**Hand-over after the visit: telescopic leaning ladder**

The customer sells to fitters, surveyors and householders who carry a ladder by car and keep it in a hall cupboard or damp shed. They want a telescopic leaning ladder, 50,000 a year.

**Size**
- Open: 2.65 m long or more.
- Closed: within 850 x 520 x 130 mm.
- Mass: 10 kg at most.

**Standing on it**
- Rated for a 150 kg user, leaning at 75 degrees, with a factor of 1.5 against yield.
- To EN 131-6. From the standard: rungs 280 to 300 mm apart and equal within 2 mm, 280 mm or more clear between the stiles, and 35 mm or more between top rung and wall.
- Fitters stand on one rung for half an hour, so any rung they may stand on needs 70 mm of tread from front to back.
- The highest standing rung must be plain to see, with 0.8 m of ladder above it to hold.
- It must not slip on hard floors or painted walls, wet or dry.

**Opening and closing**
- One person, no tools. The user must see at each joint whether it is locked.
- Crushed fingers are the main complaint in this trade. No hands between closing rungs, and every section braked over its last 70 mm or more.
- Releasing it takes 30 N at most from each hand.

**Money and maker**
- Factory cost: 55 euros at most.
- The maker builds aluminium access equipment. It has no welders qualified for aluminium, and won't pay for separate left and right tools unless the shape forces it.

# The design

## What the user's weight does at 75 degrees

150 kg is 1,470 N. Along the stiles that is 1,470 x cos 15° = 1,420 N, and across them 1,470 x cos 75° = 380 N. A user hard against one stile loads mostly that side, so I size each stile for the whole load.

The last 0.8 m is for hands, so the worst bending stress comes from the highest standing rung.

## Getting 2.65 m into 850 mm

Each rung sits on its own pair of tubes, and the tubes nest. A closed section then adds only the height of its bracket, 28.5 mm.

- Closed: 490 mm to the second bracket + 8 x 28.5 + 29.5 for fingers above rung 2 + a 35 mm cap = 783 mm.
- Open: 490 + 8 x 300 + 35 = 2,925 mm.

| Choice | Taken | Weighed against it | Why that loses |
|---|---|---|---|
| Sections | one rung each | three long sliding frames | (2,650 + 2 x 150 overlap) / 3 = 983 mm closed |
| Rungs | ten | nine | 2,625 mm open with the first bracket at 190 mm; the tenth adds 28.5 mm closed |
| Tread | 40 mm box with a raised rear ledge | flat box 70 mm deep | leaning, its rear edge lies 70 x sin 15° = 18 mm below the front one |
| Release | thumbs at rung 2, then each landing rung frees the next | buttons on every rung | brings the hands to eight closing joints, not one |
| Brackets | moulded nylon | die-cast aluminium | trimming, reaming and finishing a million a year works against the 55 euros |

Rungs 1 and 2 are fixed to the base tubes. Fully open, rung 7 is the highest standing rung: 908 mm of ladder remain above its tread. Above rung 8 there would be only 608 mm.

Partly open, the limit lies lower, so no single rung can be coloured for it. Rungs 1 to 7 bear their numbers on the front. Tubes 4 to 10 bear that of the rung three below (3 x 300 = 900 mm), and tubes 2 and 3 a 0 for no standing. The topmost tube in sight sets the limit. The numbers, not in the model yet, are laser-marked, which adds no thickness to a sliding tube, and stand on its front and back, so one tube still serves both stiles.

## Tubes: the pin's bearing sets the wall

Round tubes run from 68 mm down to 34.4 mm in steps of 4.2 mm, with 1.2 mm walls. That leaves 0.9 mm a side for bearings.

- **Bearing.** An 8 mm pin carries 1,420 N on a 1.2 mm wall: 1,420 / 9.6 = 148 MPa. 6061-T6 yields at 240 MPa, so the factor is 1.6. A 6 mm pin gives 197 MPa and a 1.0 mm wall 178 MPa; both fall below 1.5. A 1.5 mm wall adds about 1 kg, too much for the mass allowance.
- **Bending.** With the user on rung 7, the 42.8 mm tube above it takes 235 N·m. Its section through the ring holes has a modulus of 1,490 mm³, so 158 MPa and a factor of 1.5. A family starting at 30 mm would reach 186 MPa there even without holes.

Extended joints overlap by 150 mm. A nylon ring and an acetal plug pass the bending on as a couple: 235 / 0.15 = 1.6 kN each. With 100 mm it would be 2.4 kN.

## Rungs that support more than a toe

The box is 40 x 26 mm with 1.5 mm walls. On the longest rung, 329 mm, the load at the middle gives 1,470 x 329 / 4 / 1,621 mm³ = 75 MPa against 170 MPa for 6063-T6.

The ledge makes the tread 80 mm deep. Its front edge lies only 4 mm below the box's front edge when the ladder leans, so a sole tipped by 5 degrees rests on both.

## A latch that releases the next one

A spring pushes each pin 4 mm past the outside of the inner tube, which blocks both directions. The tip also enters the next tube inside, which therefore has a clearance hole. So the highest wanted section is drawn out first, and the lowest closes first.

Two wedges on each bracket of rungs 2 to 8 enter the rung above as it lands and push its pins back by 5.4 mm. The slider on the rung's front moves with the pin and uncovers a red part behind a sight slot. When the pin is home, the slider hides it.

The tube can hang 0.5 mm low on its snap tab. Its pin hole is therefore drilled 0.2 mm high and its lock hole 0.2 mm low, and an 8 mm pin still finds an 8.2 mm passage.

## Keeping fingers out of a 2 mm gap

Closed rungs almost touch. Only above rung 2, where the hands are, a bracket 29.5 mm taller than the others keeps them apart: a finger lying over box and ledge has 25 mm there. With 23 mm it would have 25 mm over the box, but 19 mm at the ledge's edge.

Each sliding tube ends in a plug that carries a piston ring. Once the ring is past the lock holes of the tube round it, it traps air that bleeds through 1.5 mm holes. In the sliding tubes the lowest open hole ends 105 mm above the tube's end and the ring lands at 26 mm, so at least 79 mm is braked. The foot shuts in the air of the base tube, which brakes section 3 over its last 70 mm or more: the lowest hole there ends 192 mm above the floor, and the ring lands at 121 mm.

## What each piece is made of, and how

| Pieces | Material | Process | What it asks |
|---|---|---|---|
| Tubes | 6061-T6 | extruded, drawn, sawn, drilled, anodised, laser-marked | even wall, no burrs |
| Rungs | 6063-T6 | extruded, sawn, notched, drilled, anodised, laser-marked | even walls, ribs lengthwise |
| Brackets, seat rings, sole plates | PA6-GF30 | injection moulded | draft, cored spigots |
| Retainer rings | PA6 | injection moulded | a split, and room to swell when wet |
| Plugs, sliders, buttons, lugs | acetal | injection moulded | snap arms that can bend |
| Piston rings | HDPE | injection moulded | flat, split |
| Pins | steel 23MnB4 | headed, drilled, zinc plated | no undercut |
| Springs | hard-drawn stainless 304 | coiled | guided on the pin |
| Feet, bumpers | EPDM | compression moulded | shells, round edges |
| Grip | PP | injection moulded | even walls |

All brackets but the top pair are symmetric, so one mould serves both stiles. The top pair has a horn toward the wall and must be handed. The 46 stainless blind rivets are bought; with the snap tabs they replace welding.

## Building it from the top down

1. Load lug, spring and pin into each latch bracket. Push two brackets into each rung, snap in the sliders and rivet.
2. Rivet the smallest tubes into the top brackets and snap in the bumpers.
3. Thread the next rung over these tubes from below, then fit their retainer rings, plugs and piston rings.
4. Push on the next larger tubes until their tabs snap, and repeat down to rung 2.
5. Build rung 1, base tubes, seat rings, sole plates and feet as one base. Push it into rung 2 and rivet on the grip.

## Check against the brief

- **Open length:** met, 2,925 mm.
- **Closed size:** met, 783 x 461 x 113 mm.
- **Mass:** 9.2 kg as drawn; to be weighed again with the thicker walls and thumb levers.
- **150 kg with a factor of 1.5:** missed locally. With the weight on the box's centreline, the tubes and the rung's plain section pass. With all of it on the ledge I estimate 1.3 in the rung, 1.4 in the tube above rung 7 and barely 1.5 in the bracket's neck. With the load beside a stile, the edges of the slider's slot are estimated at 231 MPa, past yield. A longer tread and a latch inside the rung cost this. Rung, neck and the tubes from the middle joint up need thicker walls, most at the slot, and these tubes wider steps to keep 0.9 mm a side for bearings, all worked out within the 0.8 kg left.
- **Rung spacing:** equal within 2 mm as drawn, but not safely within 300 mm. Loaded joints settle at 299.9 mm, the fixed pair at 300 mm plus 0.1 mm of play in the seat ring. The pitch must shrink by that play and the making tolerances.
- **Clear width:** met, 300 mm at the narrowest brackets.
- **Top rung to wall:** met, 48 mm.
- **Tread:** met in depth, 80 mm on rungs 1 to 7, though a stiff flat sole rests on two edges 49 mm apart. The customer must still say whether that will do for half an hour; if not, the ledge needs another shape.
- **Standing limit:** open until the numbers are drawn; they will then show it fully or partly open. The topmost tube in sight will bear the number of the highest standing rung, which has 3 x 300 + 8 = 908 mm or more above its tread. A coloured rung 7 would have less than 0.8 m above it when the ladder is only partly open.
- **Slipping:** to be tested. With a smooth wall and the user on rung 7, the floor must give 273 / 1,470 = 0.19 of grip.
- **One person, no tools:** met; the sections are lifted by hand and released with two thumbs.
- **Lock sign:** to be tested. All 16 latches have one. While a pin rides on its tube, 4 mm back, the slider uncovers the whole of the upright slot, which is 2.4 mm wide.
- **Hands clear of closing rungs:** met between rungs 2 and 3 by geometry, missed above them. The thumbs press on the front of rung 2, outside the gap, but nothing stops a finger from lying on top of that rung as rung 3 lands. The taller bracket 2 leaves it 25 mm; one like the others would leave 2 mm. The upper rungs still close to 2 mm, and the brackets meet, at rung 2 too. Seven more tall brackets would make 782.5 + 7 x 29.5 = 989 mm closed, so a guard for these gaps must be worked out, then tested.
- **Braking:** 70 mm or more by geometry, finger gap included; landing speed to be tested.
- **30 N release:** probably missed at the start. The springs need 7 to 12 N, but a pin carrying the open ladder is estimated to need 38 N to start. A 2 to 1 thumb lever must bring that to 38 / 2 = 19 N, over 14 mm, which leaves room for a heavier ladder.
- **EN 131-6 proof loads:** to be tested. Two leave little reserve: a 2,600 N pull along a rung, where the corners of the bracket's tab window are weak, though rounded by 2 mm, and 2,250 N beside a stile at 65 degrees, where I estimate 1.2 against collapse at the middle joint. The professional class, which suits fitters, asks for 2,700 N there, and that leaves only 1.0. The new tube wall must carry this load with reserve.
- **Damp storage:** anodising, plating and stainless rivets are chosen for it; to be tested.
- **55 euros:** not costed.

## Before the tools are cut

1. Draw the stronger parts, the shorter pitch, the guard for the closing gaps and the numbers on rungs and tubes, which the model that follows still lacks; they hold up its release.
2. Draw the levers, lacking too; trial ladders can do without.
3. Weigh, cost and proof-load the result, have the customer judge the tread, and try whether hands reach the gaps past their guard.

design.py (build123d, millimetres) builds the pieces and their assembly, and ends with product, the parts list, where each made piece names the folder of its shop programs. Its other words: bodies: what moves as one, the first standing still; joins: how the copies of a body hold; joints: a tree, each at 0 in the pose drawn; stops: copies that meet at the end of a range; springs: their two ends; order: each copy with the way it comes from, and how far; show: about six seconds of the product at work; stands: false if it is held, hung or bolted down; mounted: what a wall, door or bench holds; set: formed after fitting; carries: the load of its use; yearly: how many are made in a year; spec: the ratings, loads, sizes and flows of such a product.

FILE: design.py
"""Telescopic leaning ladder: ten rungs, 2.9 m open, rated 150 kg. Rungs, brackets and tubes are numbered from the floor."""
from math import cos, degrees, pi, radians, sin, tan

from build123d import *


# Ladder
LEAN = 15
TOP = 10  # number of the top rung
LAST_OUT = 4  # the rungs above this one lie stacked on it
PITCH = 300
STACK = 28.5  # height of a bracket
FINGER_ROOM = 29.5  # bracket 2 is so much taller, to leave a finger 25 between rungs 2 and 3
TRAVEL = PITCH - STACK
FIRST_RUNG = 190
SPAN = 385  # between the stiles' axes
RATED = 1470  # newtons
DRAFT = 0.6
FIT, PLAY = 0.1, 0.3  # a side, in seats and in sliding fits

# Tubes
BASE_D = 68
TUBE_STEP = 2.1  # in radius
TUBE_WALL = 1.2
OVERLAP = 150
TUBE_L = PITCH + OVERLAP
BARB, BARB_RAMP, BARB_PLAY = 0.7, 15, 0.5

# Rungs; heights count from the middle of the box
RUNG_W, RUNG_H, RUNG_Z = 40, 26, 14
RUNG_WALL, DIE_R = 1.5, 0.4
LEDGE_FRONT, LEDGE_BACK, LEDGE_TOP, LEDGE_INSET = 28, 60, 21.5, 6
LEDGE_NOSE, LEDGE_ROOT = 5.5, 2
RIB_R, RIB_H, RIB_PITCH = 3, 0.4, 5
SLOT_X, SLOT_L, SLOT_W = 13, 15, 6  # behind the slider
RIVET_X = 45  # from the rung's end
REAR_X, REAR_DROP = 38, 5  # the rivet in the back wall, low enough for the tool to pass under the ledge
RIVET_D, RIVET_HOLE, RIVET_HEAD = 4, 4.1, 8  # blind rivets to ISO 15983
SHORT_GRIP, RIVET_GRIP, LONG_GRIP = 4.2, 5.5, 7.2

# Brackets; lengths along the spigot count from the rung's end
COLLAR_WALL, NECK_L, NECK_W, NECK_BLEND, EDGE_R = 4, 4.5, 41, 12, 1
TUBE_TOP = 26  # underside of the lip
SPIGOT_L, SPIGOT_W, SPIGOT_H = 53, 36.8, 22.7
SPIGOT_Z = RUNG_Z + RUNG_H / 2 - RUNG_WALL - SPIGOT_H
ROOM_L, ROOM_W, ROOM_H, ROOM_R, NECK_WALL, COLLAR_RELIEF = 50, 29.4, 23, 1.2, 2.5, 1.3
NECK_SIDE = 4  # the neck's side walls carry the rung's twist
SIGHT_X, SIGHT_W, SIGHT_H, GUIDE_H = 3, 2.4, 5, 4.4  # a riding pin's slider uncovers the whole slot
TAB_W, TAB_T, TAB_R, TAB_TIP, TAB_ROOT, TAB_BARB, TAB_HOLE, SLIT = 10, 2, 2, 5.5, 24, 9.5, 7, 1.5
WEDGE_Y, WEDGE_L, WEDGE_T, WEDGE_H, WEDGE_ANGLE = 11.5, 6, 5, 14, 30
WEDGE_GAP = 0.4  # to the end of the rung above
CAP_H, CAP_RISE = 31, 4
HORN_W, HORN_H, HORN_L, HORN_Z = 45, 26, 60, 17
HORN_WALL, HORN_R = 2.5, 2
CAP_WALL, CAP_RIBS, CAP_RIB = 3, 16, 2.2

# Latches; lengths count from the rung's end, locked
STROKE = 7
RIDING = 4  # a locked pin passes two nested walls; so far back it rides on the tube
HELD = 5.4  # so far back the wedges hold it
PIN_D, PIN_HOLE, PIN_L, PIN_CHAMFER = 8, 8.5, 70, 0.6
HOLE_SHIFT = 0.2  # a tube's pin hole sits so much higher and its lock hole so much lower, so that they line up when it hangs
PIN_TIP = -(NECK_L + COLLAR_WALL + TUBE_STEP + RIDING)
BLADE_X, BLADE_W, BLADE_T = 17, 6, 3.6
STEM_HOLE, STEM_T, STEM_SLIT, STEM_SOLID, STEM_BARB, STEM_NOSE = 5, 3.2, 1.8, 1.5, 0.5, 2.5
LUG_Y, LUG_BAY, LUG_WALL, LUG_BELOW, LUG_ABOVE, LUG_RAMP = 12.7, 12, 3, 11, 7, 1.2
LUG_END = BLADE_X + LUG_BAY / 2 + LUG_WALL
SPRING_D, SPRING_WIRE, SPRING_FREE = 10.4, 0.8, 34
BUTTON_COILS, SLIDER_COILS = 6, 14  # 7 to 12 N for the thumbs; 3 to 5 N where a section's weight works the latch
SLIDER_L, SLIDER_H, SLIDER_T, SLIDER_GAP = 33, 14, 3, 0.4
SLIDER_CORNER, SLIDER_EDGE, SLIDER_DRAFT = 4, 2, 3
BUTTON_H, THUMB_L, THUMB_T = 12, 13, 7.5
THUMB_WALL = 2.8

# Retainer rings and air cushions
RING_H, RING_T, RING_GAP, RING_HOLE, RING_PEG_L = 8, 0.72, 12, 6, 1
RING_PEGS = (35, 180, 325)  # degrees; the holes stay off the front and back, where the tube is stressed most
RING_SWELL = 0.02  # of its length, when the nylon is wet
RING_DOWN = PITCH + RING_H / 2  # below the tube's top: it stops the tube with its lock hole at the pin
SEAT_H, SEAT_T, SEAT_HOLE, SEAT_PEGS = 14, 1.5, 10, (45, 135, 225, 315)  # the ring under the bottom bracket
PISTON_H, PISTON_T, PISTON_GAP, PISTON_KEY = 2, 1.5, 4, 2
PLUG_FLOOR, PLUG_FLANGE, PLUG_WALL, PLUG_H, PLUG_FIT, ORIFICE = 3, 2.5, 2, 19.5, 0.05, 1.5
PLUG_TAB_L, PLUG_TAB_W, PLUG_BARB, PLUG_HOLE = 18.5, 12, 15, 9
PISTON_DOWN = PLUG_FLANGE + PLAY + PISTON_H  # from the tube's end to the groove's lower side

# Feet, bumpers and grip
FOOT_D, FOOT_H, FOOT_R, FOOT_RIVET = 73.5, 30, 1.5, 22
TREAD_D, TREAD_H, TREAD_STEP = 67, 5, 2
SOLE, HEEL = 10, 14  # the sole's thickness, and where its bevel starts
PLATE_T = 3
FOOT_SQUEEZE = 2  # stretched over the tube, the cup grips it and shuts in its air
GROOVES, GROOVE_PITCH, GROOVE_W, GROOVE_H = 5, 11, 3, 1.2
BUMPER_W, BUMPER_H, BUMPER_T, BUMPER_RIBS, BUMPER_RIB_R = 47, 28, 11, 5, 1.7
BUMPER_PLUG, BUMPER_SQUEEZE, BUMPER_CORE, BUMPER_WEB = 16, 1, 13, 4
NUB_D, NUB_IN = 8, 10
GRIP_L, GRIP_DROP, GRIP_RISE, GRIP_R, GRIP_CORNER = 125, 13, 9, 9, 6
GRIP_WALL, GRIP_RIVETS, GRIP_WELL, WELL_DRAFT = 2.7, 80, 21, 2

SLOPE = tan(radians(DRAFT))
ON_BASE = (Align.CENTER, Align.CENTER, Align.MIN)
FROM_LEFT = (Align.MIN, Align.CENTER)
FROM_BELOW = (Align.CENTER, Align.MIN)


def tube_r(n):
    return BASE_D / 2 - TUBE_STEP * max(n - 2, 0)


def bore_r(n):
    return tube_r(n) - TUBE_WALL


def collar_r(n):
    return tube_r(min(n, TOP - 1)) + COLLAR_WALL


def collar_h(n):
    return CAP_H if n == TOP else STACK + FINGER_ROOM if n == 2 else STACK


def shoulder(n):
    """From the stile's axis to the end of rung n."""
    return collar_r(n) + NECK_L  # the upper rungs lengthen by the same step as the lower ones


def rung_end(n):
    return SPAN / 2 - shoulder(n)


def level(n):
    """The underside of bracket n, along the stile."""
    return FIRST_RUNG + PITCH * (min(n, LAST_OUT) - 1) + STACK * max(n - LAST_OUT, 0)


def withdrawn(n):
    """How far the pins of rung n stand back from locked."""
    return 0 if n < LAST_OUT else RIDING if n == LAST_OUT else HELD


def spring_length(n):
    return ROOM_L - RUNG_Z * SLOPE - LUG_END - withdrawn(n)


def tube_length(n):
    return TUBE_L if n > 2 else level(2) + TUBE_TOP - SOLE - PLATE_T


def tube_holes(n):
    """(diameter, place on the outside) of each hole in tube n."""
    pin, tab = TUBE_TOP - RUNG_Z, TUBE_TOP - TAB_BARB
    holes = [(PIN_HOLE, pin - HOLE_SHIFT, 0), (TAB_HOLE, tab, 180)]
    if n == TOP:
        holes = [(RIVET_HOLE, TUBE_TOP - HORN_Z, turn) for turn in (90, 270)]
    if n == 2:
        holes += [(TAB_HOLE, tab + PITCH, 180)]
        holes += [(SEAT_HOLE, TUBE_TOP + PITCH - SEAT_H / 2, turn) for turn in SEAT_PEGS]
        holes += [(RIVET_HOLE, level(2) + TUBE_TOP - FOOT_RIVET, turn) for turn in (90, 270)]
    else:
        holes += [(PIN_HOLE, pin + HOLE_SHIFT + PITCH + k * STACK, 0) for k in range(min(n - 2, 2))]  # lock hole, then room for the next lower pin
        holes += [(RING_HOLE, RING_DOWN, turn) for turn in RING_PEGS]
        holes += [(PLUG_HOLE, TUBE_L - PLUG_BARB, turn) for turn in (90, 270)]
    return [(d, Rot(0, 0, turn) * Pos(tube_r(n), 0, -down) * Rot(0, 90, 0)) for d, down, turn in holes]


def tube_section(n):
    with BuildSketch() as section:
        Circle(tube_r(n))
        Circle(tube_r(n) - TUBE_WALL, mode=Mode.SUBTRACT)
    return section.sketch


def make_tube(n):
    """The stile tube under rung n; origin at its top, +x toward the rung."""
    with BuildPart() as tube:
        extrude(tube_section(n), -tube_length(n))
        for d, place in tube_holes(n):
            with Locations(place):
                Hole(d / 2, 3 * TUBE_WALL)
    return tube.part


def rung_section(n):
    """A ribbed box; all but the top rung have a raised second tread behind it."""
    y, z = RUNG_W / 2, RUNG_H / 2
    tread = [(-y, z), (y, z), (LEDGE_FRONT, LEDGE_TOP), (LEDGE_BACK, LEDGE_TOP)][:4 if n < TOP else 2]
    flats = [Edge.make_line(a, b) for a, b in zip(tread, tread[1:])]
    with BuildSketch() as section:
        Rectangle(RUNG_W, RUNG_H)
        if n < TOP:
            Polygon((y, LEDGE_ROOT), (LEDGE_BACK, LEDGE_TOP - LEDGE_NOSE), *tread[:0:-1], align=None)
        outline = section.face()
        fillet(section.vertices(), RUNG_WALL)
        for flat in flats:
            middle = Pos(flat.center()) * Rot(0, 0, flat.tangent_angle_at()) * Pos(0, RIB_H - RIB_R)
            with Locations(middle), GridLocations(RIB_PITCH, 0, int((flat.length - RUNG_WALL) / RIB_PITCH), 1):
                Circle(RIB_R)
        with BuildSketch(mode=Mode.SUBTRACT) as voids:
            add(outline)
            offset(amount=-RUNG_WALL, kind=Kind.INTERSECTION)
            with Locations((y - RUNG_WALL, 0)):
                Rectangle(RUNG_WALL, 2 * RUNG_H, align=FROM_LEFT, mode=Mode.SUBTRACT)
            fillet([corner for corner in voids.vertices() if abs(corner.X - y) > 1], DIE_R)
    return section.sketch


def make_rung(n):
    end = rung_end(n)
    with BuildPart() as rung:
        with BuildSketch(Plane.YZ):
            add(rung_section(n))
        extrude(amount=end, both=True)
        with BuildSketch(Plane.XZ.offset(RUNG_W / 2)):
            with GridLocations(2 * (end - RIVET_X), 0, 2, 1):
                Circle(RIVET_HOLE / 2)
            if 1 < n < TOP:
                with GridLocations(2 * (end - SLOT_X) - SLOT_L, 0, 2, 1):
                    SlotOverall(SLOT_L, SLOT_W)
                with GridLocations(2 * (end - SIGHT_X), 0, 2, 1):  # the red lug shows here while the pin is out
                    SlotOverall(SIGHT_H, SIGHT_W, rotation=90)
        extrude(amount=-RUNG_WALL, mode=Mode.SUBTRACT)
        with BuildSketch(Plane.XZ.offset(-RUNG_W / 2)), Locations((0, -REAR_DROP)), GridLocations(2 * (end - REAR_X), 0, 2, 1):
            Circle(RIVET_HOLE / 2)
        extrude(amount=RUNG_WALL, mode=Mode.SUBTRACT)
        with Locations((0, LEDGE_BACK + RUNG_W / 2)), GridLocations(2 * end, 0, 2, 1):
            Box(2 * LEDGE_INSET, 2 * LEDGE_BACK, 2 * RUNG_H, mode=Mode.SUBTRACT)
        if n == 2:
            with Locations((0, 0, -RUNG_H / 2)), GridLocations(GRIP_RIVETS, 0, 2, 1):
                Hole(RIVET_HOLE / 2, RUNG_WALL)
    return rung.part


def drafted(plan, height, angle=DRAFT):
    """A prism that narrows away from its plan."""
    with BuildPart() as prism:
        extrude(plan, height, dir=(0, 0, 1))
        draft(prism.faces().filter_by(Axis.Z, reverse=True), Plane.XY, angle if height > 0 else -angle)
    return prism.part


def barb(hole):
    """A round catch for a hole in a tube wall: it points along +x, with its lead-in below."""
    with BuildPart() as catch:
        with BuildSketch(Plane.YZ.offset(BARB)):
            Circle(hole / 2 - BARB_PLAY)
        extrude(amount=-2 * BARB)
        split(bisect_by=Plane.YZ.offset(BARB).rotated((0, BARB_RAMP, 0)), keep=Keep.BOTTOM)
    return catch.part


def tube_seat(n):
    with BuildPart() as seat:
        Cone(tube_r(n) + FIT + TUBE_TOP * SLOPE, tube_r(n) + FIT, TUBE_TOP, align=ON_BASE)
    return seat.part


def collar_plan(n):
    with BuildSketch() as plan:
        Circle(collar_r(n))
        Rectangle(shoulder(n), NECK_W, align=FROM_LEFT)
        fillet(plan.vertices().filter_by_position(Axis.X, 1, shoulder(n) - 1), NECK_BLEND)
    return plan.sketch


def latch_room(n):
    """The hollow in neck and spigot, open below."""
    with BuildSketch() as in_spigot, Locations((shoulder(n) - NECK_WALL - 1, 0)):
        Rectangle(1 + NECK_WALL + ROOM_L, ROOM_W, align=FROM_LEFT)
    with BuildSketch() as in_neck:
        Rectangle(shoulder(n) - NECK_WALL, NECK_W - 2 * NECK_SIDE, align=FROM_LEFT)
        Circle(collar_r(n) - (COLLAR_RELIEF if 1 < n < TOP else 0), mode=Mode.SUBTRACT)
        fillet([corner for corner in in_neck.vertices() if abs(corner.Y) > 1], ROOM_R)
    with BuildPart() as room:
        add([drafted(in_spigot.sketch, ROOM_H), drafted(in_neck.sketch, collar_h(n) - NECK_WALL)])
    return room.part


def bracket_blank(n):
    """Collar, neck and spigot; origin on the stile's axis at the underside, +x toward the rung."""
    x = shoulder(n)
    with BuildPart() as blank:
        add(drafted(collar_plan(n), collar_h(n)))
        rims = blank.edges().filter_by(Plane.XY)
        fillet(rims.filter_by_position(Axis.X, -x, x - 1), EDGE_R)
        with BuildSketch(Plane.XY.offset(SPIGOT_Z)):
            Rectangle(x + SPIGOT_L, SPIGOT_W, align=FROM_LEFT)
        extrude(amount=SPIGOT_H, taper=DRAFT)
        add(latch_room(n), mode=Mode.SUBTRACT)
        with Locations((x + RIVET_X, 0, RUNG_Z), (x + REAR_X, 0, RUNG_Z - REAR_DROP)), Locations(Rot(90, 0, 0)):
            Hole(RIVET_HOLE / 2)
    return blank.part


def tabbed_bracket(n):
    """The blank, bored for its tube, with a snap tab opposite the spigot."""
    r = tube_r(n)
    tab_face = Plane.YZ.offset(-r - TAB_T)
    with BuildPart() as bracket:
        add(bracket_blank(n))
        add(tube_seat(n), mode=Mode.SUBTRACT)
        with BuildSketch(tab_face) as recess, Locations((0, TAB_TIP - SLIT)):
            RectangleRounded(TAB_W + 2 * SLIT, TAB_ROOT - TAB_TIP + SLIT, TAB_R, align=FROM_BELOW)
        extrude(amount=-COLLAR_WALL, mode=Mode.SUBTRACT)
        with BuildSketch(tab_face):
            add(recess.sketch_local)
            with Locations((0, TAB_TIP)):
                Rectangle(TAB_W, STACK, align=FROM_BELOW, mode=Mode.SUBTRACT)
        extrude(amount=COLLAR_WALL, mode=Mode.SUBTRACT)
        add(Pos(-r, 0, TAB_BARB) * barb(TAB_HOLE))
    return bracket.part


def wedges():
    """They stand on a bracket and withdraw the latch of the rung above; origin at the foot of their flanks."""
    knee = RUNG_Z - LUG_BELOW + LUG_RAMP / tan(radians(WEDGE_ANGLE))
    with BuildPart() as posts:
        with BuildSketch(), Locations((-WEDGE_L / 2, WEDGE_Y), (-WEDGE_L / 2, -WEDGE_Y)):
            Rectangle(WEDGE_L, WEDGE_T)
        extrude(amount=WEDGE_H, taper=DRAFT)
        split(bisect_by=Plane((0, 0, knee), z_dir=(1, 0, 0)).rotated((0, -WEDGE_ANGLE, 0)), keep=Keep.BOTTOM)
    return posts.part


def make_bracket(n):
    """The bracket of a latch rung. It is symmetric, so one mould serves both stiles."""
    r, x = tube_r(n), shoulder(n)
    with BuildPart() as bracket:
        add(tabbed_bracket(n))
        Hole(tube_r(n + 1) + PLAY)  # the lip guides the next tube and stops its ring
        if n == 2:  # above the lip the bore is wider, so that the tube still bears on its ring
            with Locations((0, 0, STACK)):
                Cone(tube_r(n + 1) + 2 * PLAY, tube_r(n + 1) + 3 * PLAY, FINGER_ROOM, align=ON_BASE, mode=Mode.SUBTRACT)
        with Locations((-r - FIT, 0, TUBE_TOP)):  # notch in the lip for the steel above the barb
            Box(r, TAB_HOLE, collar_h(n), align=(*FROM_LEFT, Align.MIN), mode=Mode.SUBTRACT)
        with BuildSketch(Plane.YZ), Locations((0, RUNG_Z)):
            Circle(PIN_HOLE / 2)
        extrude(amount=x + SPIGOT_L, mode=Mode.SUBTRACT)
        with BuildSketch(Plane.XZ):  # a window on the lug, and the slot whose ends stop the slider
            with Locations((x + SIGHT_X, RUNG_Z)):
                SlotOverall(SIGHT_H, SIGHT_W + 1, rotation=90)
            with Locations((x + BLADE_X + STROKE / 2, RUNG_Z)):
                Rectangle(BLADE_W + STROKE, GUIDE_H)
        extrude(amount=SPIGOT_W, both=True, mode=Mode.SUBTRACT)
        if n < TOP - 1:
            add(Pos(shoulder(n + 1) - WEDGE_GAP, 0, collar_h(n)) * wedges())
    return bracket.part


def ring_recess():
    with BuildSketch() as plan:
        Circle(BASE_D / 2 + SEAT_T + FIT + SEAT_H / 2 * SLOPE)
        with Locations((-BASE_D / 2, 0)):
            Rectangle(BASE_D / 2, TAB_W + SLIT, mode=Mode.SUBTRACT)
    return drafted(plan.sketch, SEAT_H)


def make_bottom_bracket():
    """It sits on the seat ring and keeps that shut; its tab stops it lifting."""
    with BuildPart() as bracket:
        add(tabbed_bracket(1))
        with Locations((0, 0, STACK)):
            Hole(BASE_D / 2 + FIT, STACK - TUBE_TOP)
        add(ring_recess(), mode=Mode.SUBTRACT)
    return bracket.part


def make_top_bracket(side):
    """A domed cap with a hollow horn toward the wall; side is -1 for the left one."""
    inside = collar_r(TOP) - CAP_WALL
    with BuildPart() as horn:
        with BuildSketch():
            RectangleRounded(HORN_W, HORN_H, 2 * HORN_R)
        extrude(amount=HORN_L, taper=DRAFT)
        with BuildSketch(Plane.XY.offset(HORN_L)):
            RectangleRounded(HORN_W - 2 * HORN_WALL, HORN_H - 2 * HORN_WALL, HORN_R)
        extrude(amount=-HORN_L, taper=DRAFT, mode=Mode.SUBTRACT)
    with BuildPart() as hollow:  # cored between ribs that seat the tube
        with BuildSketch(Plane.XZ):
            with BuildLine():
                crown = TangentArc((0, CAP_H + CAP_RISE - CAP_WALL), (inside - STACK * SLOPE, CAP_H - CAP_WALL), tangent=(1, 0))
                Polyline(crown @ 1, (inside, 0), (0, 0), crown @ 0)
            make_face()
        revolve()
        with BuildSketch(Plane.XY.offset(CAP_H)), PolarLocations(tube_r(TOP) + 1, CAP_RIBS, 180 / CAP_RIBS):
            Rectangle(2 * CAP_WALL, CAP_RIB)
        extrude(amount=-CAP_H, taper=DRAFT, mode=Mode.SUBTRACT)
    with BuildPart() as bracket:
        add([bracket_blank(TOP), Pos(0, 0, HORN_Z) * Rot(-90, 0, 0) * horn.part])
        with BuildSketch(Plane.XZ):
            with BuildLine():
                dome = TangentArc((0, CAP_H + CAP_RISE), (collar_r(TOP) - 2 * EDGE_R, CAP_H), tangent=(1, 0))
                Polyline(dome @ 1, (0, CAP_H), dome @ 0)
            make_face()
        revolve()
        for room in (latch_room(TOP), hollow.part, tube_seat(TOP)):
            add(room, mode=Mode.SUBTRACT)
        with Locations(Pos(0, collar_r(TOP), HORN_Z) * Rot(-90, 0, 0)):
            Hole(RIVET_HOLE / 2, LONG_GRIP)
        with Locations((0, HORN_L - NUB_IN)):
            Hole(NUB_D / 2, HORN_Z)
    return bracket.part if side < 0 else mirror(bracket.part, Plane.XZ)


def make_pin():
    with BuildPart() as pin:
        with BuildSketch(Plane.YZ.offset(PIN_TIP)):
            Circle(PIN_D / 2)
        extrude(amount=PIN_L)
        chamfer(pin.edges().filter_by(GeomType.CIRCLE), PIN_CHAMFER)
        with Locations(Pos(BLADE_X, 0, 0) * Rot(90, 0, 0)):
            Hole(STEM_HOLE / 2)
    return pin.part

def make_lug():
    """A frame slipped on the pin and keyed by the slider's blade: the spring bears on its back, the wedges on the ramps of its cheeks."""
    nose = -WEDGE_GAP - HELD
    with BuildPart() as lug:
        with BuildSketch(Plane.XY.offset(-LUG_BELOW)):
            with Locations((nose, LUG_Y), (nose, -LUG_Y)):
                Rectangle(LUG_END - nose, LUG_WALL, align=FROM_LEFT)
            with Locations((BLADE_X, 0)), GridLocations(LUG_BAY + LUG_WALL, 0, 2, 1):
                Rectangle(LUG_WALL, 2 * LUG_Y)
        extrude(amount=LUG_BELOW + LUG_ABOVE)
        draft(lug.faces().filter_by(Axis.Z, reverse=True), Plane.XY.offset(-LUG_BELOW), DRAFT)
        split(bisect_by=Plane((nose + LUG_RAMP, 0, -LUG_BELOW), z_dir=(1, 0, 0)).rotated((0, -WEDGE_ANGLE, 0)))
        with Locations((BLADE_X, 0)):
            Box(BLADE_W + 2 * FIT, RUNG_W, BLADE_T + 2 * FIT, mode=Mode.SUBTRACT)
        with Locations(Rot(0, 90, 0)):
            Hole(PIN_D / 2 + FIT)
    return lug.part


def make_spring(n):
    """The latch spring of rung n, at its fitted length."""
    with BuildPart() as spring:
        Cylinder(SPRING_D / 2, spring_length(n), align=ON_BASE)
        Hole(SPRING_D / 2 - SPRING_WIRE)
    return spring.part


def pad(length, width, height):
    with BuildPart() as block:
        with BuildSketch():
            RectangleRounded(length, width, SLIDER_CORNER)
        extrude(amount=height)
        draft(block.faces().filter_by(Axis.Z, reverse=True), Plane.XY, SLIDER_DRAFT)
        fillet(block.edges().group_by(Axis.Z)[-1], SLIDER_EDGE)
    return block.part


def stem():
    """Split and barbed, it snaps through the pin's cross hole; origin at the blade's end, pointing to -z."""
    r, neck = STEM_HOLE / 2 - FIT, PIN_D + PLAY
    length = neck + STEM_NOSE
    with BuildPart() as prongs:
        with BuildSketch(Plane.XZ):
            Polygon((0, 0), (0, -length), (r - STEM_BARB, -length), (STEM_HOLE / 2 + STEM_BARB, -neck), (r, -neck), (r, 0), align=None)
        revolve()
        Box(PIN_D, STEM_T, 2 * length, mode=Mode.INTERSECT)
        with BuildSketch(Plane.XZ), Locations((0, -length)):
            SlotOverall(2 * (length - STEM_SOLID), STEM_SLIT, rotation=90)
        extrude(amount=STEM_T, both=True, mode=Mode.SUBTRACT)
    return prongs.part

def make_slider(height=SLIDER_H):
    """Origin in the middle of its back; the blade points to -z."""
    blade = RUNG_W / 2 + SLIDER_GAP - PIN_D / 2
    with BuildPart() as slider:
        add(pad(SLIDER_L, height, SLIDER_T))
        with Locations((0, 0, -blade)):
            Box(BLADE_W, BLADE_T, blade, align=ON_BASE)
            add(stem())
    return slider.part


def make_button():
    """The slider of rung 2, with a pad for the thumb."""
    core = BUTTON_H / 2 - THUMB_WALL
    with BuildPart() as button:
        add(make_slider(BUTTON_H))
        with Locations(((SLIDER_L - THUMB_L) / 2, 0)):
            add(pad(THUMB_L, BUTTON_H, THUMB_T))
            Cone(core, core - PLAY, THUMB_T - THUMB_WALL, align=ON_BASE, mode=Mode.SUBTRACT)
    return button.part


def band(inner, outer, height):
    """A ring that is drafted both ways from its middle."""
    half, thin = height / 2, height / 2 * SLOPE
    with BuildPart() as ring:
        with BuildSketch(Plane.XZ):
            Polygon((inner, 0), (inner + thin, -half), (outer - thin, -half), (outer, 0), (outer - thin, half), (inner + thin, half), align=None)
        revolve()
    return ring.part


def split_ring(r, height, thickness, pegs, hole, swell=0):
    """It springs round a tube, with its pegs in the tube's holes; the gap is at +x. Pegs and gap leave it room to swell toward the gap."""
    with BuildPart() as ring:
        for growth, mode in ((0, Mode.ADD), (swell, Mode.INTERSECT)):
            with Locations([Rot(0, 0, turn + growth * (180 - turn)) for turn in pegs]), Locations((r, 0)):
                Cylinder(hole / 2 - FIT, hole, rotation=(0, 90, 0), mode=mode)
        add(band(r - RING_PEG_L, r + thickness / 2, height), mode=Mode.INTERSECT)
        add(band(r, r + thickness, height))
        with Locations((r, 0)):
            Box(r, RING_GAP + 2 * pi * r * swell, height, mode=Mode.SUBTRACT)
    return ring.part


def make_retainer_ring(n):
    """The upper bearing of tube n, and the stop against pulling it out."""
    return split_ring(tube_r(n), RING_H, RING_T, RING_PEGS, RING_HOLE, RING_SWELL)


def make_seat_ring():
    return split_ring(BASE_D / 2, SEAT_H, SEAT_T, SEAT_PEGS, SEAT_HOLE)


def plug_hollow(n):
    """The cup's inside, and the slits beside its two snap tabs."""
    bore, depth = bore_r(n), PISTON_DOWN + PLUG_H
    with BuildPart() as hollow:
        with Locations((0, 0, -PISTON_DOWN)):
            Cone(bore - PLUG_WALL - depth * SLOPE, bore - PLUG_WALL, depth, align=ON_BASE)
        for side in (-1, 1):
            with BuildSketch(Plane.XY.offset(PLUG_H)):
                Rectangle(SLIT, 2 * (bore + PLAY), rotation=side * degrees((PLUG_TAB_W + SLIT) / 2 / bore))
            extrude(amount=-PLUG_TAB_L, taper=DRAFT)
    return hollow.part


def make_plug(n):
    """Cup in the lower end of tube n: its head is the lower bearing, and is grooved for the piston ring."""
    bore = bore_r(n)
    with BuildPart() as plug:
        with BuildSketch():
            Circle(bore_r(n - 1) - PLAY)
        extrude(amount=-PISTON_DOWN - PLUG_FLOOR)
        Cylinder(bore - PLUG_FIT, PLUG_H, align=ON_BASE)
        rims = plug.edges().filter_by(GeomType.CIRCLE).sort_by(Axis.Z)
        chamfer([rims[0], rims[-1]], 0.5)
        with BuildSketch(Plane.XY.offset(-PISTON_DOWN)):
            Circle(bore_r(n - 1))
            Circle(bore, mode=Mode.SUBTRACT)
            Rectangle(PISTON_KEY, BASE_D, align=FROM_BELOW, mode=Mode.SUBTRACT)  # a key keeps the ring's gap off the lock holes
        extrude(amount=PISTON_H + PLAY, mode=Mode.SUBTRACT)
        add(plug_hollow(n), mode=Mode.SUBTRACT)
        Hole(ORIFICE / 2)
        add([Rot(0, 0, turn) * Pos(bore, 0, PLUG_BARB) * Rot(180, 0, 0) * barb(PLUG_HOLE) for turn in (90, 270)])
    return plug.part


def make_piston_ring(n):
    """The air presses it on the bore round it. Past the lock holes, for the last 70 or more of the fall, it traps a cushion that bleeds through the plugs."""
    r = bore_r(n - 1)
    with BuildPart() as ring:
        with BuildSketch():
            Circle(r)
            Circle(r - PISTON_T, mode=Mode.SUBTRACT)
            Rectangle(2 * r, PISTON_GAP, align=FROM_LEFT, mode=Mode.SUBTRACT)
        extrude(amount=PISTON_H)
    return ring.part


def make_sole_plate():
    """It keeps the tube's edge from cutting the foot."""
    with BuildPart() as plate:
        Cylinder(BASE_D / 2 - FIT, PLATE_T, align=ON_BASE)
    return plate.part


def make_foot():
    """A rubber cup; its heel is bevelled to lie flat when the ladder leans."""
    with BuildPart() as foot:
        with BuildSketch(Plane.XZ) as profile:
            Polygon((0, 0), (TREAD_D / 2, 0), (TREAD_D / 2, TREAD_H), (FOOT_D / 2, TREAD_H + TREAD_STEP), (FOOT_D / 2, FOOT_H), (0, FOOT_H), align=None)
            fillet(profile.vertices().filter_by_position(Axis.X, FOOT_R, FOOT_D), FOOT_R)
        revolve()
        with Locations((0, 0, FOOT_H)):
            Hole((BASE_D - FOOT_SQUEEZE) / 2, FOOT_H - SOLE)
        heel = Plane((0, HEEL, 0)).rotated((LEAN, 0, 0))
        split(bisect_by=heel)
        with Locations(Plane.XY, heel), GridLocations(GROOVE_PITCH, 0, GROOVES, 1):
            Box(GROOVE_W, 2 * FOOT_D, 2 * GROOVE_H, mode=Mode.SUBTRACT)
        with Locations(Pos(0, -FOOT_D / 2, FOOT_RIVET) * Rot(90, 0, 0)):
            Hole(RIVET_HOLE / 2, SHORT_GRIP)
    return foot.part


def make_bumper():
    """Ribbed pad whose face lies flat on the wall; its plug points to -z, and a nub catches in the horn's underside."""
    face = Plane.XY.offset(BUMPER_T).rotated((LEAN, 0, 0))
    with BuildPart() as bumper:
        with BuildSketch():
            RectangleRounded(BUMPER_W, BUMPER_H, HORN_WALL)
        extrude(amount=2 * BUMPER_T)
        split(bisect_by=face, keep=Keep.BOTTOM)
        with Locations(face), GridLocations(0, RIB_PITCH, 1, BUMPER_RIBS):
            Cylinder(BUMPER_RIB_R, BUMPER_W - 1, rotation=(0, 90, 0))
        with BuildSketch():
            RectangleRounded(HORN_W - 2 * HORN_WALL + BUMPER_SQUEEZE, HORN_H - 2 * HORN_WALL + BUMPER_SQUEEZE, HORN_R)
        extrude(amount=-BUMPER_PLUG, taper=DRAFT)
        with BuildSketch(Plane.XZ.offset(-HORN_H / 2)), Locations((0, -NUB_IN)):
            Circle(NUB_D / 2 - FIT)
        extrude(amount=HORN_WALL)
        fillet(bumper.edges().filter_by(GeomType.CIRCLE).sort_by_distance((0, HORN_H / 2, -NUB_IN))[0], EDGE_R)
        with BuildSketch(Plane.XY.offset(-BUMPER_PLUG)), GridLocations(BUMPER_CORE + BUMPER_WEB, 0, 2, 1):
            RectangleRounded(BUMPER_CORE, BUMPER_CORE, HORN_R)
        extrude(amount=BUMPER_PLUG + BUMPER_T / 2, taper=DRAFT, mode=Mode.SUBTRACT)
    return bumper.part


def trough(inset):
    with BuildPart() as block:
        Box(GRIP_L - 2 * inset, RUNG_W + 2 * (FIT + GRIP_WALL - inset), GRIP_DROP - inset, align=(Align.CENTER, Align.CENTER, Align.MAX))
        draft(block.faces().filter_by(Axis.Z, reverse=True), Plane.XY, -DRAFT)
        fillet(block.edges().group_by(Axis.Z)[0], GRIP_R - inset)
    return block.part


def make_grip():
    """A shell round the underside of rung 2; origin on that underside."""
    with BuildPart() as grip:
        with BuildSketch(), GridLocations(0, RUNG_W + 2 * FIT + GRIP_WALL, 1, 2):
            Rectangle(GRIP_L, GRIP_WALL)
        extrude(amount=GRIP_RISE, taper=DRAFT)
        fillet(grip.edges().filter_by(Axis.Y).group_by(Axis.Z)[-1], GRIP_CORNER)
        add(trough(0))
        add(trough(GRIP_WALL), mode=Mode.SUBTRACT)
        with BuildSketch(Plane.XY.offset(-GRIP_DROP)), GridLocations(GRIP_RIVETS, 0, 2, 1):
            Circle(GRIP_WELL / 2 + GRIP_WALL)
        extrude(amount=GRIP_DROP, taper=WELL_DRAFT)
        with BuildSketch(Plane.XY.offset(-GRIP_DROP)), GridLocations(GRIP_RIVETS, 0, 2, 1):
            Circle(GRIP_WELL / 2)
        extrude(amount=GRIP_DROP - GRIP_WALL, taper=WELL_DRAFT, mode=Mode.SUBTRACT)
        with GridLocations(GRIP_RIVETS, 0, 2, 1):
            Hole(RIVET_HOLE / 2)
    return grip.part


def make_rivet(grip):
    """As set; origin under the head, the bulb toward -z."""
    r = RIVET_D / 2
    with BuildPart() as rivet:
        with BuildSketch(Plane.XZ):
            with BuildLine():
                dome = TangentArc((r / 2, 1.2), (RIVET_HEAD / 2, 0), tangent=(1, 0))
                bulb = SagittaArc((r, -grip), (r, -grip - 2.4), 0.9)
                Polyline(dome @ 1, (r, 0), bulb @ 0)
                Polyline(bulb @ 1, (0, -grip - 2.4), (0, -1), (r / 2, -1), dome @ 0)
            make_face()
        revolve()
    return rivet.part


# Places
SIDES = {1: -1, 2: 1}  # copy 1 is on the left, copy 2 on the right
LATCH_RUNGS, SECTIONS = range(2, TOP), range(3, TOP + 1)
LADDER = Rot(-LEAN, 0, 0) * Pos(0, -HEEL, 0)
UP = Vector(0, sin(radians(LEAN)), cos(radians(LEAN)))
BACK = UP.cross(Vector(1, 0, 0))


def at_rung(n):
    return LADDER * Pos(0, 0, level(n) + RUNG_Z)


def at_stile(n, side, z=0):
    return LADDER * Pos(side * SPAN / 2, 0, level(n) + z) * Rot(0, 0, 90 + 90 * side)


def at_latch(n, side, x=0):
    return at_stile(n, side, RUNG_Z) * Pos(shoulder(n) + withdrawn(n) + x, 0, 0)


def pair(piece, n, z=0, turn=0):
    return [at_stile(n, side, z) * Rot(0, 0, turn) * piece for side in (-1, 1)]


def in_latches(piece, rungs, x=0, tilt=0):
    return [at_latch(n, side, x) * Rot(0, tilt, 0) * piece for n in rungs for side in (-1, 1)]


def on_fronts(piece, rungs):
    return [at_latch(n, side, BLADE_X) * Rot(-90 * side, 0, 0) * Pos(0, 0, RUNG_W / 2 + SLIDER_GAP) * piece for n in rungs for side in (-1, 1)]


def across(piece, x, y, z, tilt=0):
    return [LADDER * Pos(side * x, y, z) * Rot(tilt, 0, 0) * piece for side in (-1, 1)]


if __name__ == "__main__":
    rivet, short_rivet = make_rivet(RIVET_GRIP), make_rivet(SHORT_GRIP)
    ring_z, plug_z = TUBE_TOP - RING_DOWN, TUBE_TOP - TUBE_L
    piston_z = plug_z - PISTON_DOWN
    assembly = Compound(children=[
        at_rung(1) * make_rung(1),  # Rung 1-1
        at_rung(2) * make_rung(2),  # Rung 2-1
        at_rung(3) * make_rung(3),  # Rung 3-1
        at_rung(4) * make_rung(4),  # Rung 4-1
        at_rung(5) * make_rung(5),  # Rung 5-1
        at_rung(6) * make_rung(6),  # Rung 6-1
        at_rung(7) * make_rung(7),  # Rung 7-1
        at_rung(8) * make_rung(8),  # Rung 8-1
        at_rung(9) * make_rung(9),  # Rung 9-1
        at_rung(10) * make_rung(10),  # Rung 10-1
        *pair(make_tube(2), 2, TUBE_TOP),  # Tube 2
        *pair(make_tube(3), 3, TUBE_TOP),  # Tube 3
        *pair(make_tube(4), 4, TUBE_TOP),  # Tube 4
        *pair(make_tube(5), 5, TUBE_TOP),  # Tube 5
        *pair(make_tube(6), 6, TUBE_TOP),  # Tube 6
        *pair(make_tube(7), 7, TUBE_TOP),  # Tube 7
        *pair(make_tube(8), 8, TUBE_TOP),  # Tube 8
        *pair(make_tube(9), 9, TUBE_TOP),  # Tube 9
        *pair(make_tube(10), 10, TUBE_TOP),  # Tube 10
        *pair(make_retainer_ring(3), 3, ring_z),  # Retainer ring 3
        *pair(make_retainer_ring(4), 4, ring_z),  # Retainer ring 4
        *pair(make_retainer_ring(5), 5, ring_z),  # Retainer ring 5
        *pair(make_retainer_ring(6), 6, ring_z),  # Retainer ring 6
        *pair(make_retainer_ring(7), 7, ring_z),  # Retainer ring 7
        *pair(make_retainer_ring(8), 8, ring_z),  # Retainer ring 8
        *pair(make_retainer_ring(9), 9, ring_z),  # Retainer ring 9
        *pair(make_retainer_ring(10), 10, ring_z),  # Retainer ring 10
        *pair(make_seat_ring(), 1, SEAT_H / 2, 180),  # Seat ring
        *pair(make_plug(3), 3, plug_z),  # Damper plug 3
        *pair(make_plug(4), 4, plug_z),  # Damper plug 4
        *pair(make_plug(5), 5, plug_z),  # Damper plug 5
        *pair(make_plug(6), 6, plug_z),  # Damper plug 6
        *pair(make_plug(7), 7, plug_z),  # Damper plug 7
        *pair(make_plug(8), 8, plug_z),  # Damper plug 8
        *pair(make_plug(9), 9, plug_z),  # Damper plug 9
        *pair(make_plug(10), 10, plug_z),  # Damper plug 10
        *pair(make_piston_ring(3), 3, piston_z, 90),  # Piston ring 3
        *pair(make_piston_ring(4), 4, piston_z, 90),  # Piston ring 4
        *pair(make_piston_ring(5), 5, piston_z, 90),  # Piston ring 5
        *pair(make_piston_ring(6), 6, piston_z, 90),  # Piston ring 6
        *pair(make_piston_ring(7), 7, piston_z, 90),  # Piston ring 7
        *pair(make_piston_ring(8), 8, piston_z, 90),  # Piston ring 8
        *pair(make_piston_ring(9), 9, piston_z, 90),  # Piston ring 9
        *pair(make_piston_ring(10), 10, piston_z, 90),  # Piston ring 10
        *pair(make_bracket(2), 2),  # Bracket 2
        *pair(make_bracket(3), 3),  # Bracket 3
        *pair(make_bracket(4), 4),  # Bracket 4
        *pair(make_bracket(5), 5),  # Bracket 5
        *pair(make_bracket(6), 6),  # Bracket 6
        *pair(make_bracket(7), 7),  # Bracket 7
        *pair(make_bracket(8), 8),  # Bracket 8
        *pair(make_bracket(9), 9),  # Bracket 9
        *pair(make_bottom_bracket(), 1),  # Bottom bracket
        at_stile(TOP, -1) * make_top_bracket(-1),  # Top bracket left-1
        at_stile(TOP, 1) * make_top_bracket(1),  # Top bracket right-1
        *in_latches(make_pin(), LATCH_RUNGS),  # Locking pin
        *in_latches(make_lug(), LATCH_RUNGS),  # Release lug
        *in_latches(make_spring(2), [2], LUG_END, 90),  # Button spring
        *in_latches(make_spring(3), range(3, LAST_OUT), LUG_END, 90),  # Spring locked
        *in_latches(make_spring(LAST_OUT), [LAST_OUT], LUG_END, 90),  # Spring riding
        *in_latches(make_spring(TOP - 1), range(LAST_OUT + 1, TOP), LUG_END, 90),  # Spring stacked
        *on_fronts(make_button(), [2]),  # Thumb button
        *on_fronts(make_slider(), range(3, TOP)),  # Slider
        *across(make_foot(), SPAN / 2, 0, 0),  # Foot
        *across(make_sole_plate(), SPAN / 2, 0, SOLE),  # Sole plate
        *across(make_bumper(), SPAN / 2, HORN_L, level(TOP) + HORN_Z, -90),  # Bumper
        at_rung(2) * Pos(0, 0, -RUNG_H / 2) * make_grip(),  # Grip-1
        *[copy for n in range(1, TOP + 1) for copy in across(rivet, rung_end(n) - RIVET_X, -RUNG_W / 2, level(n) + RUNG_Z, 90)],  # Rivet
        *[copy for n in range(1, TOP + 1) for copy in across(rivet, rung_end(n) - REAR_X, RUNG_W / 2, level(n) + RUNG_Z - REAR_DROP, -90)],  # Rivet
        *across(short_rivet, SPAN / 2, -FOOT_D / 2, FOOT_RIVET, 90),  # Short rivet
        *across(short_rivet, GRIP_RIVETS / 2, 0, level(2) + RUNG_Z - RUNG_H / 2 - GRIP_WALL, 180),  # Short rivet
        *across(make_rivet(LONG_GRIP), SPAN / 2, collar_r(TOP) - (HORN_Z - RIVET_HEAD / 2) * SLOPE, level(TOP) + HORN_Z, -90),  # Long rivet
    ])


# Pieces, joints and order of assembly
RUNG_ALLOY, TUBE_ALLOY = "aluminium 6063-T6", "aluminium 6061-T6"  # the tubes are cold drawn to size after extruding
STEEL, STAINLESS = "bolt steel 23MnB4", "stainless steel 304"
NYLON, ACETAL, RUBBER = "PA6-GF30", "acetal (POM)", "rubber EPDM"
SILVER, DARK = "aluminium", "#36383c plastic"
FINISHES = {"Tube 2": "#17181a anodised"}
SPRINGS = {0: "Spring locked", RIDING: "Spring riding", HELD: "Spring stacked"}  # one spring under three names


def made(names, material, finish, **more):
    return {name: {"folder": name.lower().replace(" ", "_"), "material": material, "finish": FINISHES.get(name, finish), **more} for name in names}


def both(name):
    return [f"{name}-{i}" for i in SIDES]


def rivets(k):
    return [f"Rivet-{2 * k - 2 + i}" for i in SIDES]


def rear_rivets(k):
    return rivets(TOP + k)


def section(n):
    return f"section {n}" if n > 2 else "base"


def bracket(n, i):
    return f"Bottom bracket-{i}" if n == 1 else f"Top bracket {'left' if i == 1 else 'right'}-1" if n == TOP else f"Bracket {n}-{i}"


def latch(n, i):
    """The pin, lug, slider and spring at one end of rung n."""
    k = 2 * (n - 2) + i
    alike = sum(withdrawn(m) == withdrawn(n) for m in range(3, n))
    worked = (f"Slider-{k - 2}", f"{SPRINGS[withdrawn(n)]}-{2 * alike + i}") if n > 2 else (f"Thumb button-{i}", f"Button spring-{i}")
    return f"Locking pin-{k}", f"Release lug-{k}", *worked


def pins_at(n, back):
    return {f"latch {n}-{i}": back - withdrawn(n) for i in SIDES}


def raised(n):
    return TRAVEL if n > LAST_OUT else 0


def fall(n):
    """How far section n slides down before it lands."""
    return PITCH - collar_h(n - 1)


def put(copies, way, travel, **more):
    return {"put": copies, "from": way, "travel": travel, **more}


def riveting(n):
    return [put(rivets(n), -BACK, 20), put(rear_rivets(n), BACK, 50)]


def plain_rung(n):
    """The steps that build a rung without latches."""
    return [{"put": [f"Rung {n}-1"]}, *[put([bracket(n, i)], [side, 0, 0], 60) for i, side in SIDES.items()], *riveting(n)]


FOOT_RIVETS, UNDER_GRIP = both("Short rivet"), ["Short rivet-3", "Short rivet-4"]
bodies, joins, joints, stops, springs = {"base": []}, [], [], [], []
for n in SECTIONS:
    tubes, rings, plugs, pistons = (both(f"{name} {n}") for name in ("Tube", "Retainer ring", "Damper plug", "Piston ring"))
    bodies[section(n)] = [f"Rung {n}-1", bracket(n, 1), bracket(n, 2), *rivets(n), *rear_rivets(n), *tubes, *rings, *plugs, *pistons]
    joins += [[piece, seat, "snap"] for piece, seat in zip(rings + plugs + pistons, 2 * tubes + plugs)]
    if n <= LAST_OUT:  # a locked pin also bars the next tube inside, so the ladder opens from the top and closes from the bottom
        first = pins_at(2, STROKE) | pins_at(n - 1, STROKE) | pins_at(n, HELD)
    else:  # clear of the wedges below, the pins ride on the tubes
        first = pins_at(LAST_OUT - 1, STROKE) | {section(n - 1): min(raised(n - 1), STACK)} | pins_at(n - 1, RIDING)
    joints += [{"name": section(n), "type": "slide", "on": section(n - 1), "moves": section(n), "at": at_rung(n).position, "axis": UP,
                "range": [raised(n) - fall(n), raised(n)], "holds_by": [latch(n - 1, 1)[0], tubes[0]], "after": first}]
    stops += [{"joint": section(n), "at": raised(n), "between": [rings[0], bracket(n - 1, 1)]},
              {"joint": section(n), "at": raised(n) - fall(n), "between": [bracket(n, 1), bracket(n - 1, 1)]}]
bodies[section(TOP)] += [*both("Bumper"), *both("Long rivet")]
for n in LATCH_RUNGS:
    for i, side in SIDES.items():
        name, (pin, lug, slider, spring) = f"latch {n}-{i}", latch(n, i)
        ends = [-withdrawn(n), STROKE - withdrawn(n)]
        bodies[name] = [pin, lug, slider]
        joins += [[slider, pin, "snap"], [bracket(n, i), f"Tube {n}-{i}", "snap"]]
        joints += [{"name": name, "type": "slide", "on": section(n), "moves": name, "at": at_latch(n, side).position, "axis": [-side, 0, 0],
                    "range": ends, "after": {section(m): TRAVEL for m in (n, n + 1) if m > LAST_OUT}}]
        stops += [{"joint": name, "at": end, "between": [slider, bracket(n, i)]} for end in ends]
        springs += [{"copy": spring, "from": [name, at_latch(n, side, LUG_END).position],
                     "to": [section(n), at_latch(n, side, LUG_END + spring_length(n)).position]}]
        bodies[section(n)] += [spring]
for i in SIDES:
    joins += [[bracket(1, i), f"Tube 2-{i}", "snap"], [f"Seat ring-{i}", f"Tube 2-{i}", "snap"], [f"Bumper-{i}", bracket(TOP, i), "snap"]]

groups = [{"group": f"leg {i}", "steps": [{"put": [f"Tube 2-{i}"]}, put([f"Seat ring-{i}"], -UP, PITCH),
                                         put([f"Sole plate-{i}"], -UP, 10), put([f"Foot-{i}"], -UP, 30)]} for i in SIDES]
groups += [{"group": "base", "steps": [*plain_rung(1), *[put([f"@leg {i}"], -UP, TUBE_L) for i in SIDES], put(FOOT_RIVETS, -BACK, 20)]}]

order = [*plain_rung(TOP), put(both(f"Tube {TOP}"), -UP, 40), put(both("Long rivet"), BACK, 50), put(both("Bumper"), BACK, 20)]
for n in reversed(LATCH_RUNGS):
    steps, held_back = [{"put": [f"Rung {n}-1"]}], {}
    for i, side in SIDES.items():
        pin, lug, slider, spring = latch(n, i)
        groups += [{"group": f"end {n}-{i}", "steps": [{"put": [bracket(n, i)]}, put([lug], -UP, 30), put([spring], -UP, 30), put([pin], [-side, 0, 0], 80)]}]
        steps += [put([f"@end {n}-{i}"], [side, 0, 0], 70), put([slider], -BACK, 30)]  # a jig holds lug and pin in line for the slider
        held_back |= dict.fromkeys([pin, lug, slider], [-side * (STROKE - withdrawn(n)), 0, 0])
    groups += [{"group": f"rung {n}", "steps": [*steps, *riveting(n)]}]
    if withdrawn(n):
        order += [put([f"@rung {n}"], -UP, TUBE_L)]
    else:
        groups += [{"group": f"above {n}", "steps": order}]
        order = [{"put": [f"@rung {n}"]}, put([f"@above {n}"], UP, PITCH, aside=held_back)]
    order += [put(both(f"Retainer ring {n + 1}"), -UP, OVERLAP + 10), put(both(f"Damper plug {n + 1}"), -UP, 30),
              put(both(f"Piston ring {n + 1}"), -UP, 10), put(both(f"Tube {n}") if n > 2 else ["@base"], -UP, TUBE_L, aside=held_back)]
order = [*groups, *order, put(["Grip-1"], -UP, 30), put(UNDER_GRIP, -UP, 20)]

show = [{"move": pins_at(2, STROKE), "seconds": 0.3}]
for n in range(3, LAST_OUT + 1):
    show += [{"move": {section(n): WEDGE_H - fall(n)}, "seconds": 0.6}, {"move": {section(n): -fall(n), **pins_at(n, HELD)}, "seconds": 0.15}]
show += [{"move": pins_at(2, RIDING), "seconds": 0.2}, {"move": {section(TOP): TRAVEL}, "seconds": 0.4}]
for n in reversed(SECTIONS[:-1]):  # each rung is lifted off the wedges, and its pins lock the section above
    show += [{"move": {section(n): raised(n)}, "seconds": 0.4}, {"move": pins_at(n, 0), "seconds": 0.1}]
show += [{"move": pins_at(2, 0), "seconds": 0.2}]

product = {
    "name": "Telescopic ladder",
    "yearly": 50000,
    "pieces": {
        **made([f"Rung {n}" for n in range(1, TOP + 1)], RUNG_ALLOY, SILVER),
        **made([f"Tube {n}" for n in range(2, TOP + 1)], TUBE_ALLOY, SILVER),
        **made(["Bottom bracket", *[f"Bracket {n}" for n in LATCH_RUNGS], "Top bracket left", "Top bracket right", "Sole plate"], NYLON, DARK),
        **made([f"Retainer ring {n}" for n in SECTIONS], "PA6", "white plastic", flexible=True),
        **made([f"Piston ring {n}" for n in SECTIONS], "HDPE", "white plastic", flexible=True),
        **made(["Seat ring"], NYLON, DARK, flexible=True),
        **made([f"Damper plug {n}" for n in SECTIONS] + ["Slider", "Thumb button"], ACETAL, DARK),
        **made(["Release lug"], ACETAL, "#d8232a plastic"),
        **made(["Locking pin"], STEEL, "zinc steel"),
        **made(["Button spring", *SPRINGS.values()], STAINLESS, "stainless steel"),
        **made(["Foot", "Bumper"], RUBBER, "#38393b plastic"),
        **made(["Grip"], "PP", "#454c54 plastic"),
        **{name: {"bought": f"blind rivet ISO 15983 {RIVET_D} x {length}", "material": STAINLESS, "finish": "stainless steel", "grams": 1, "set": True}
           for name, length in (("Short rivet", 8), ("Rivet", 10), ("Long rivet", 12))},
    },
    "bodies": bodies,
    "joins": joins,
    "joints": joints,
    "stops": stops,
    "springs": springs,
    "order": order,
    "show": show,
    "stands": False,
    "mounted": both("Foot") + both("Bumper"),  # nothing is fixed: it leans, and friction holds it on floor and wall
    "carries": [{"on": [f"Rung {n}-1"], "newtons": RATED} for n in (1, 3)],
    "spec": {"size": [460, None, None], "grams": 9200,
             "work": [{"drive": "latch 2-1", "by": "finger", "out": "latch 2-1", "travel": STROKE}]},
}
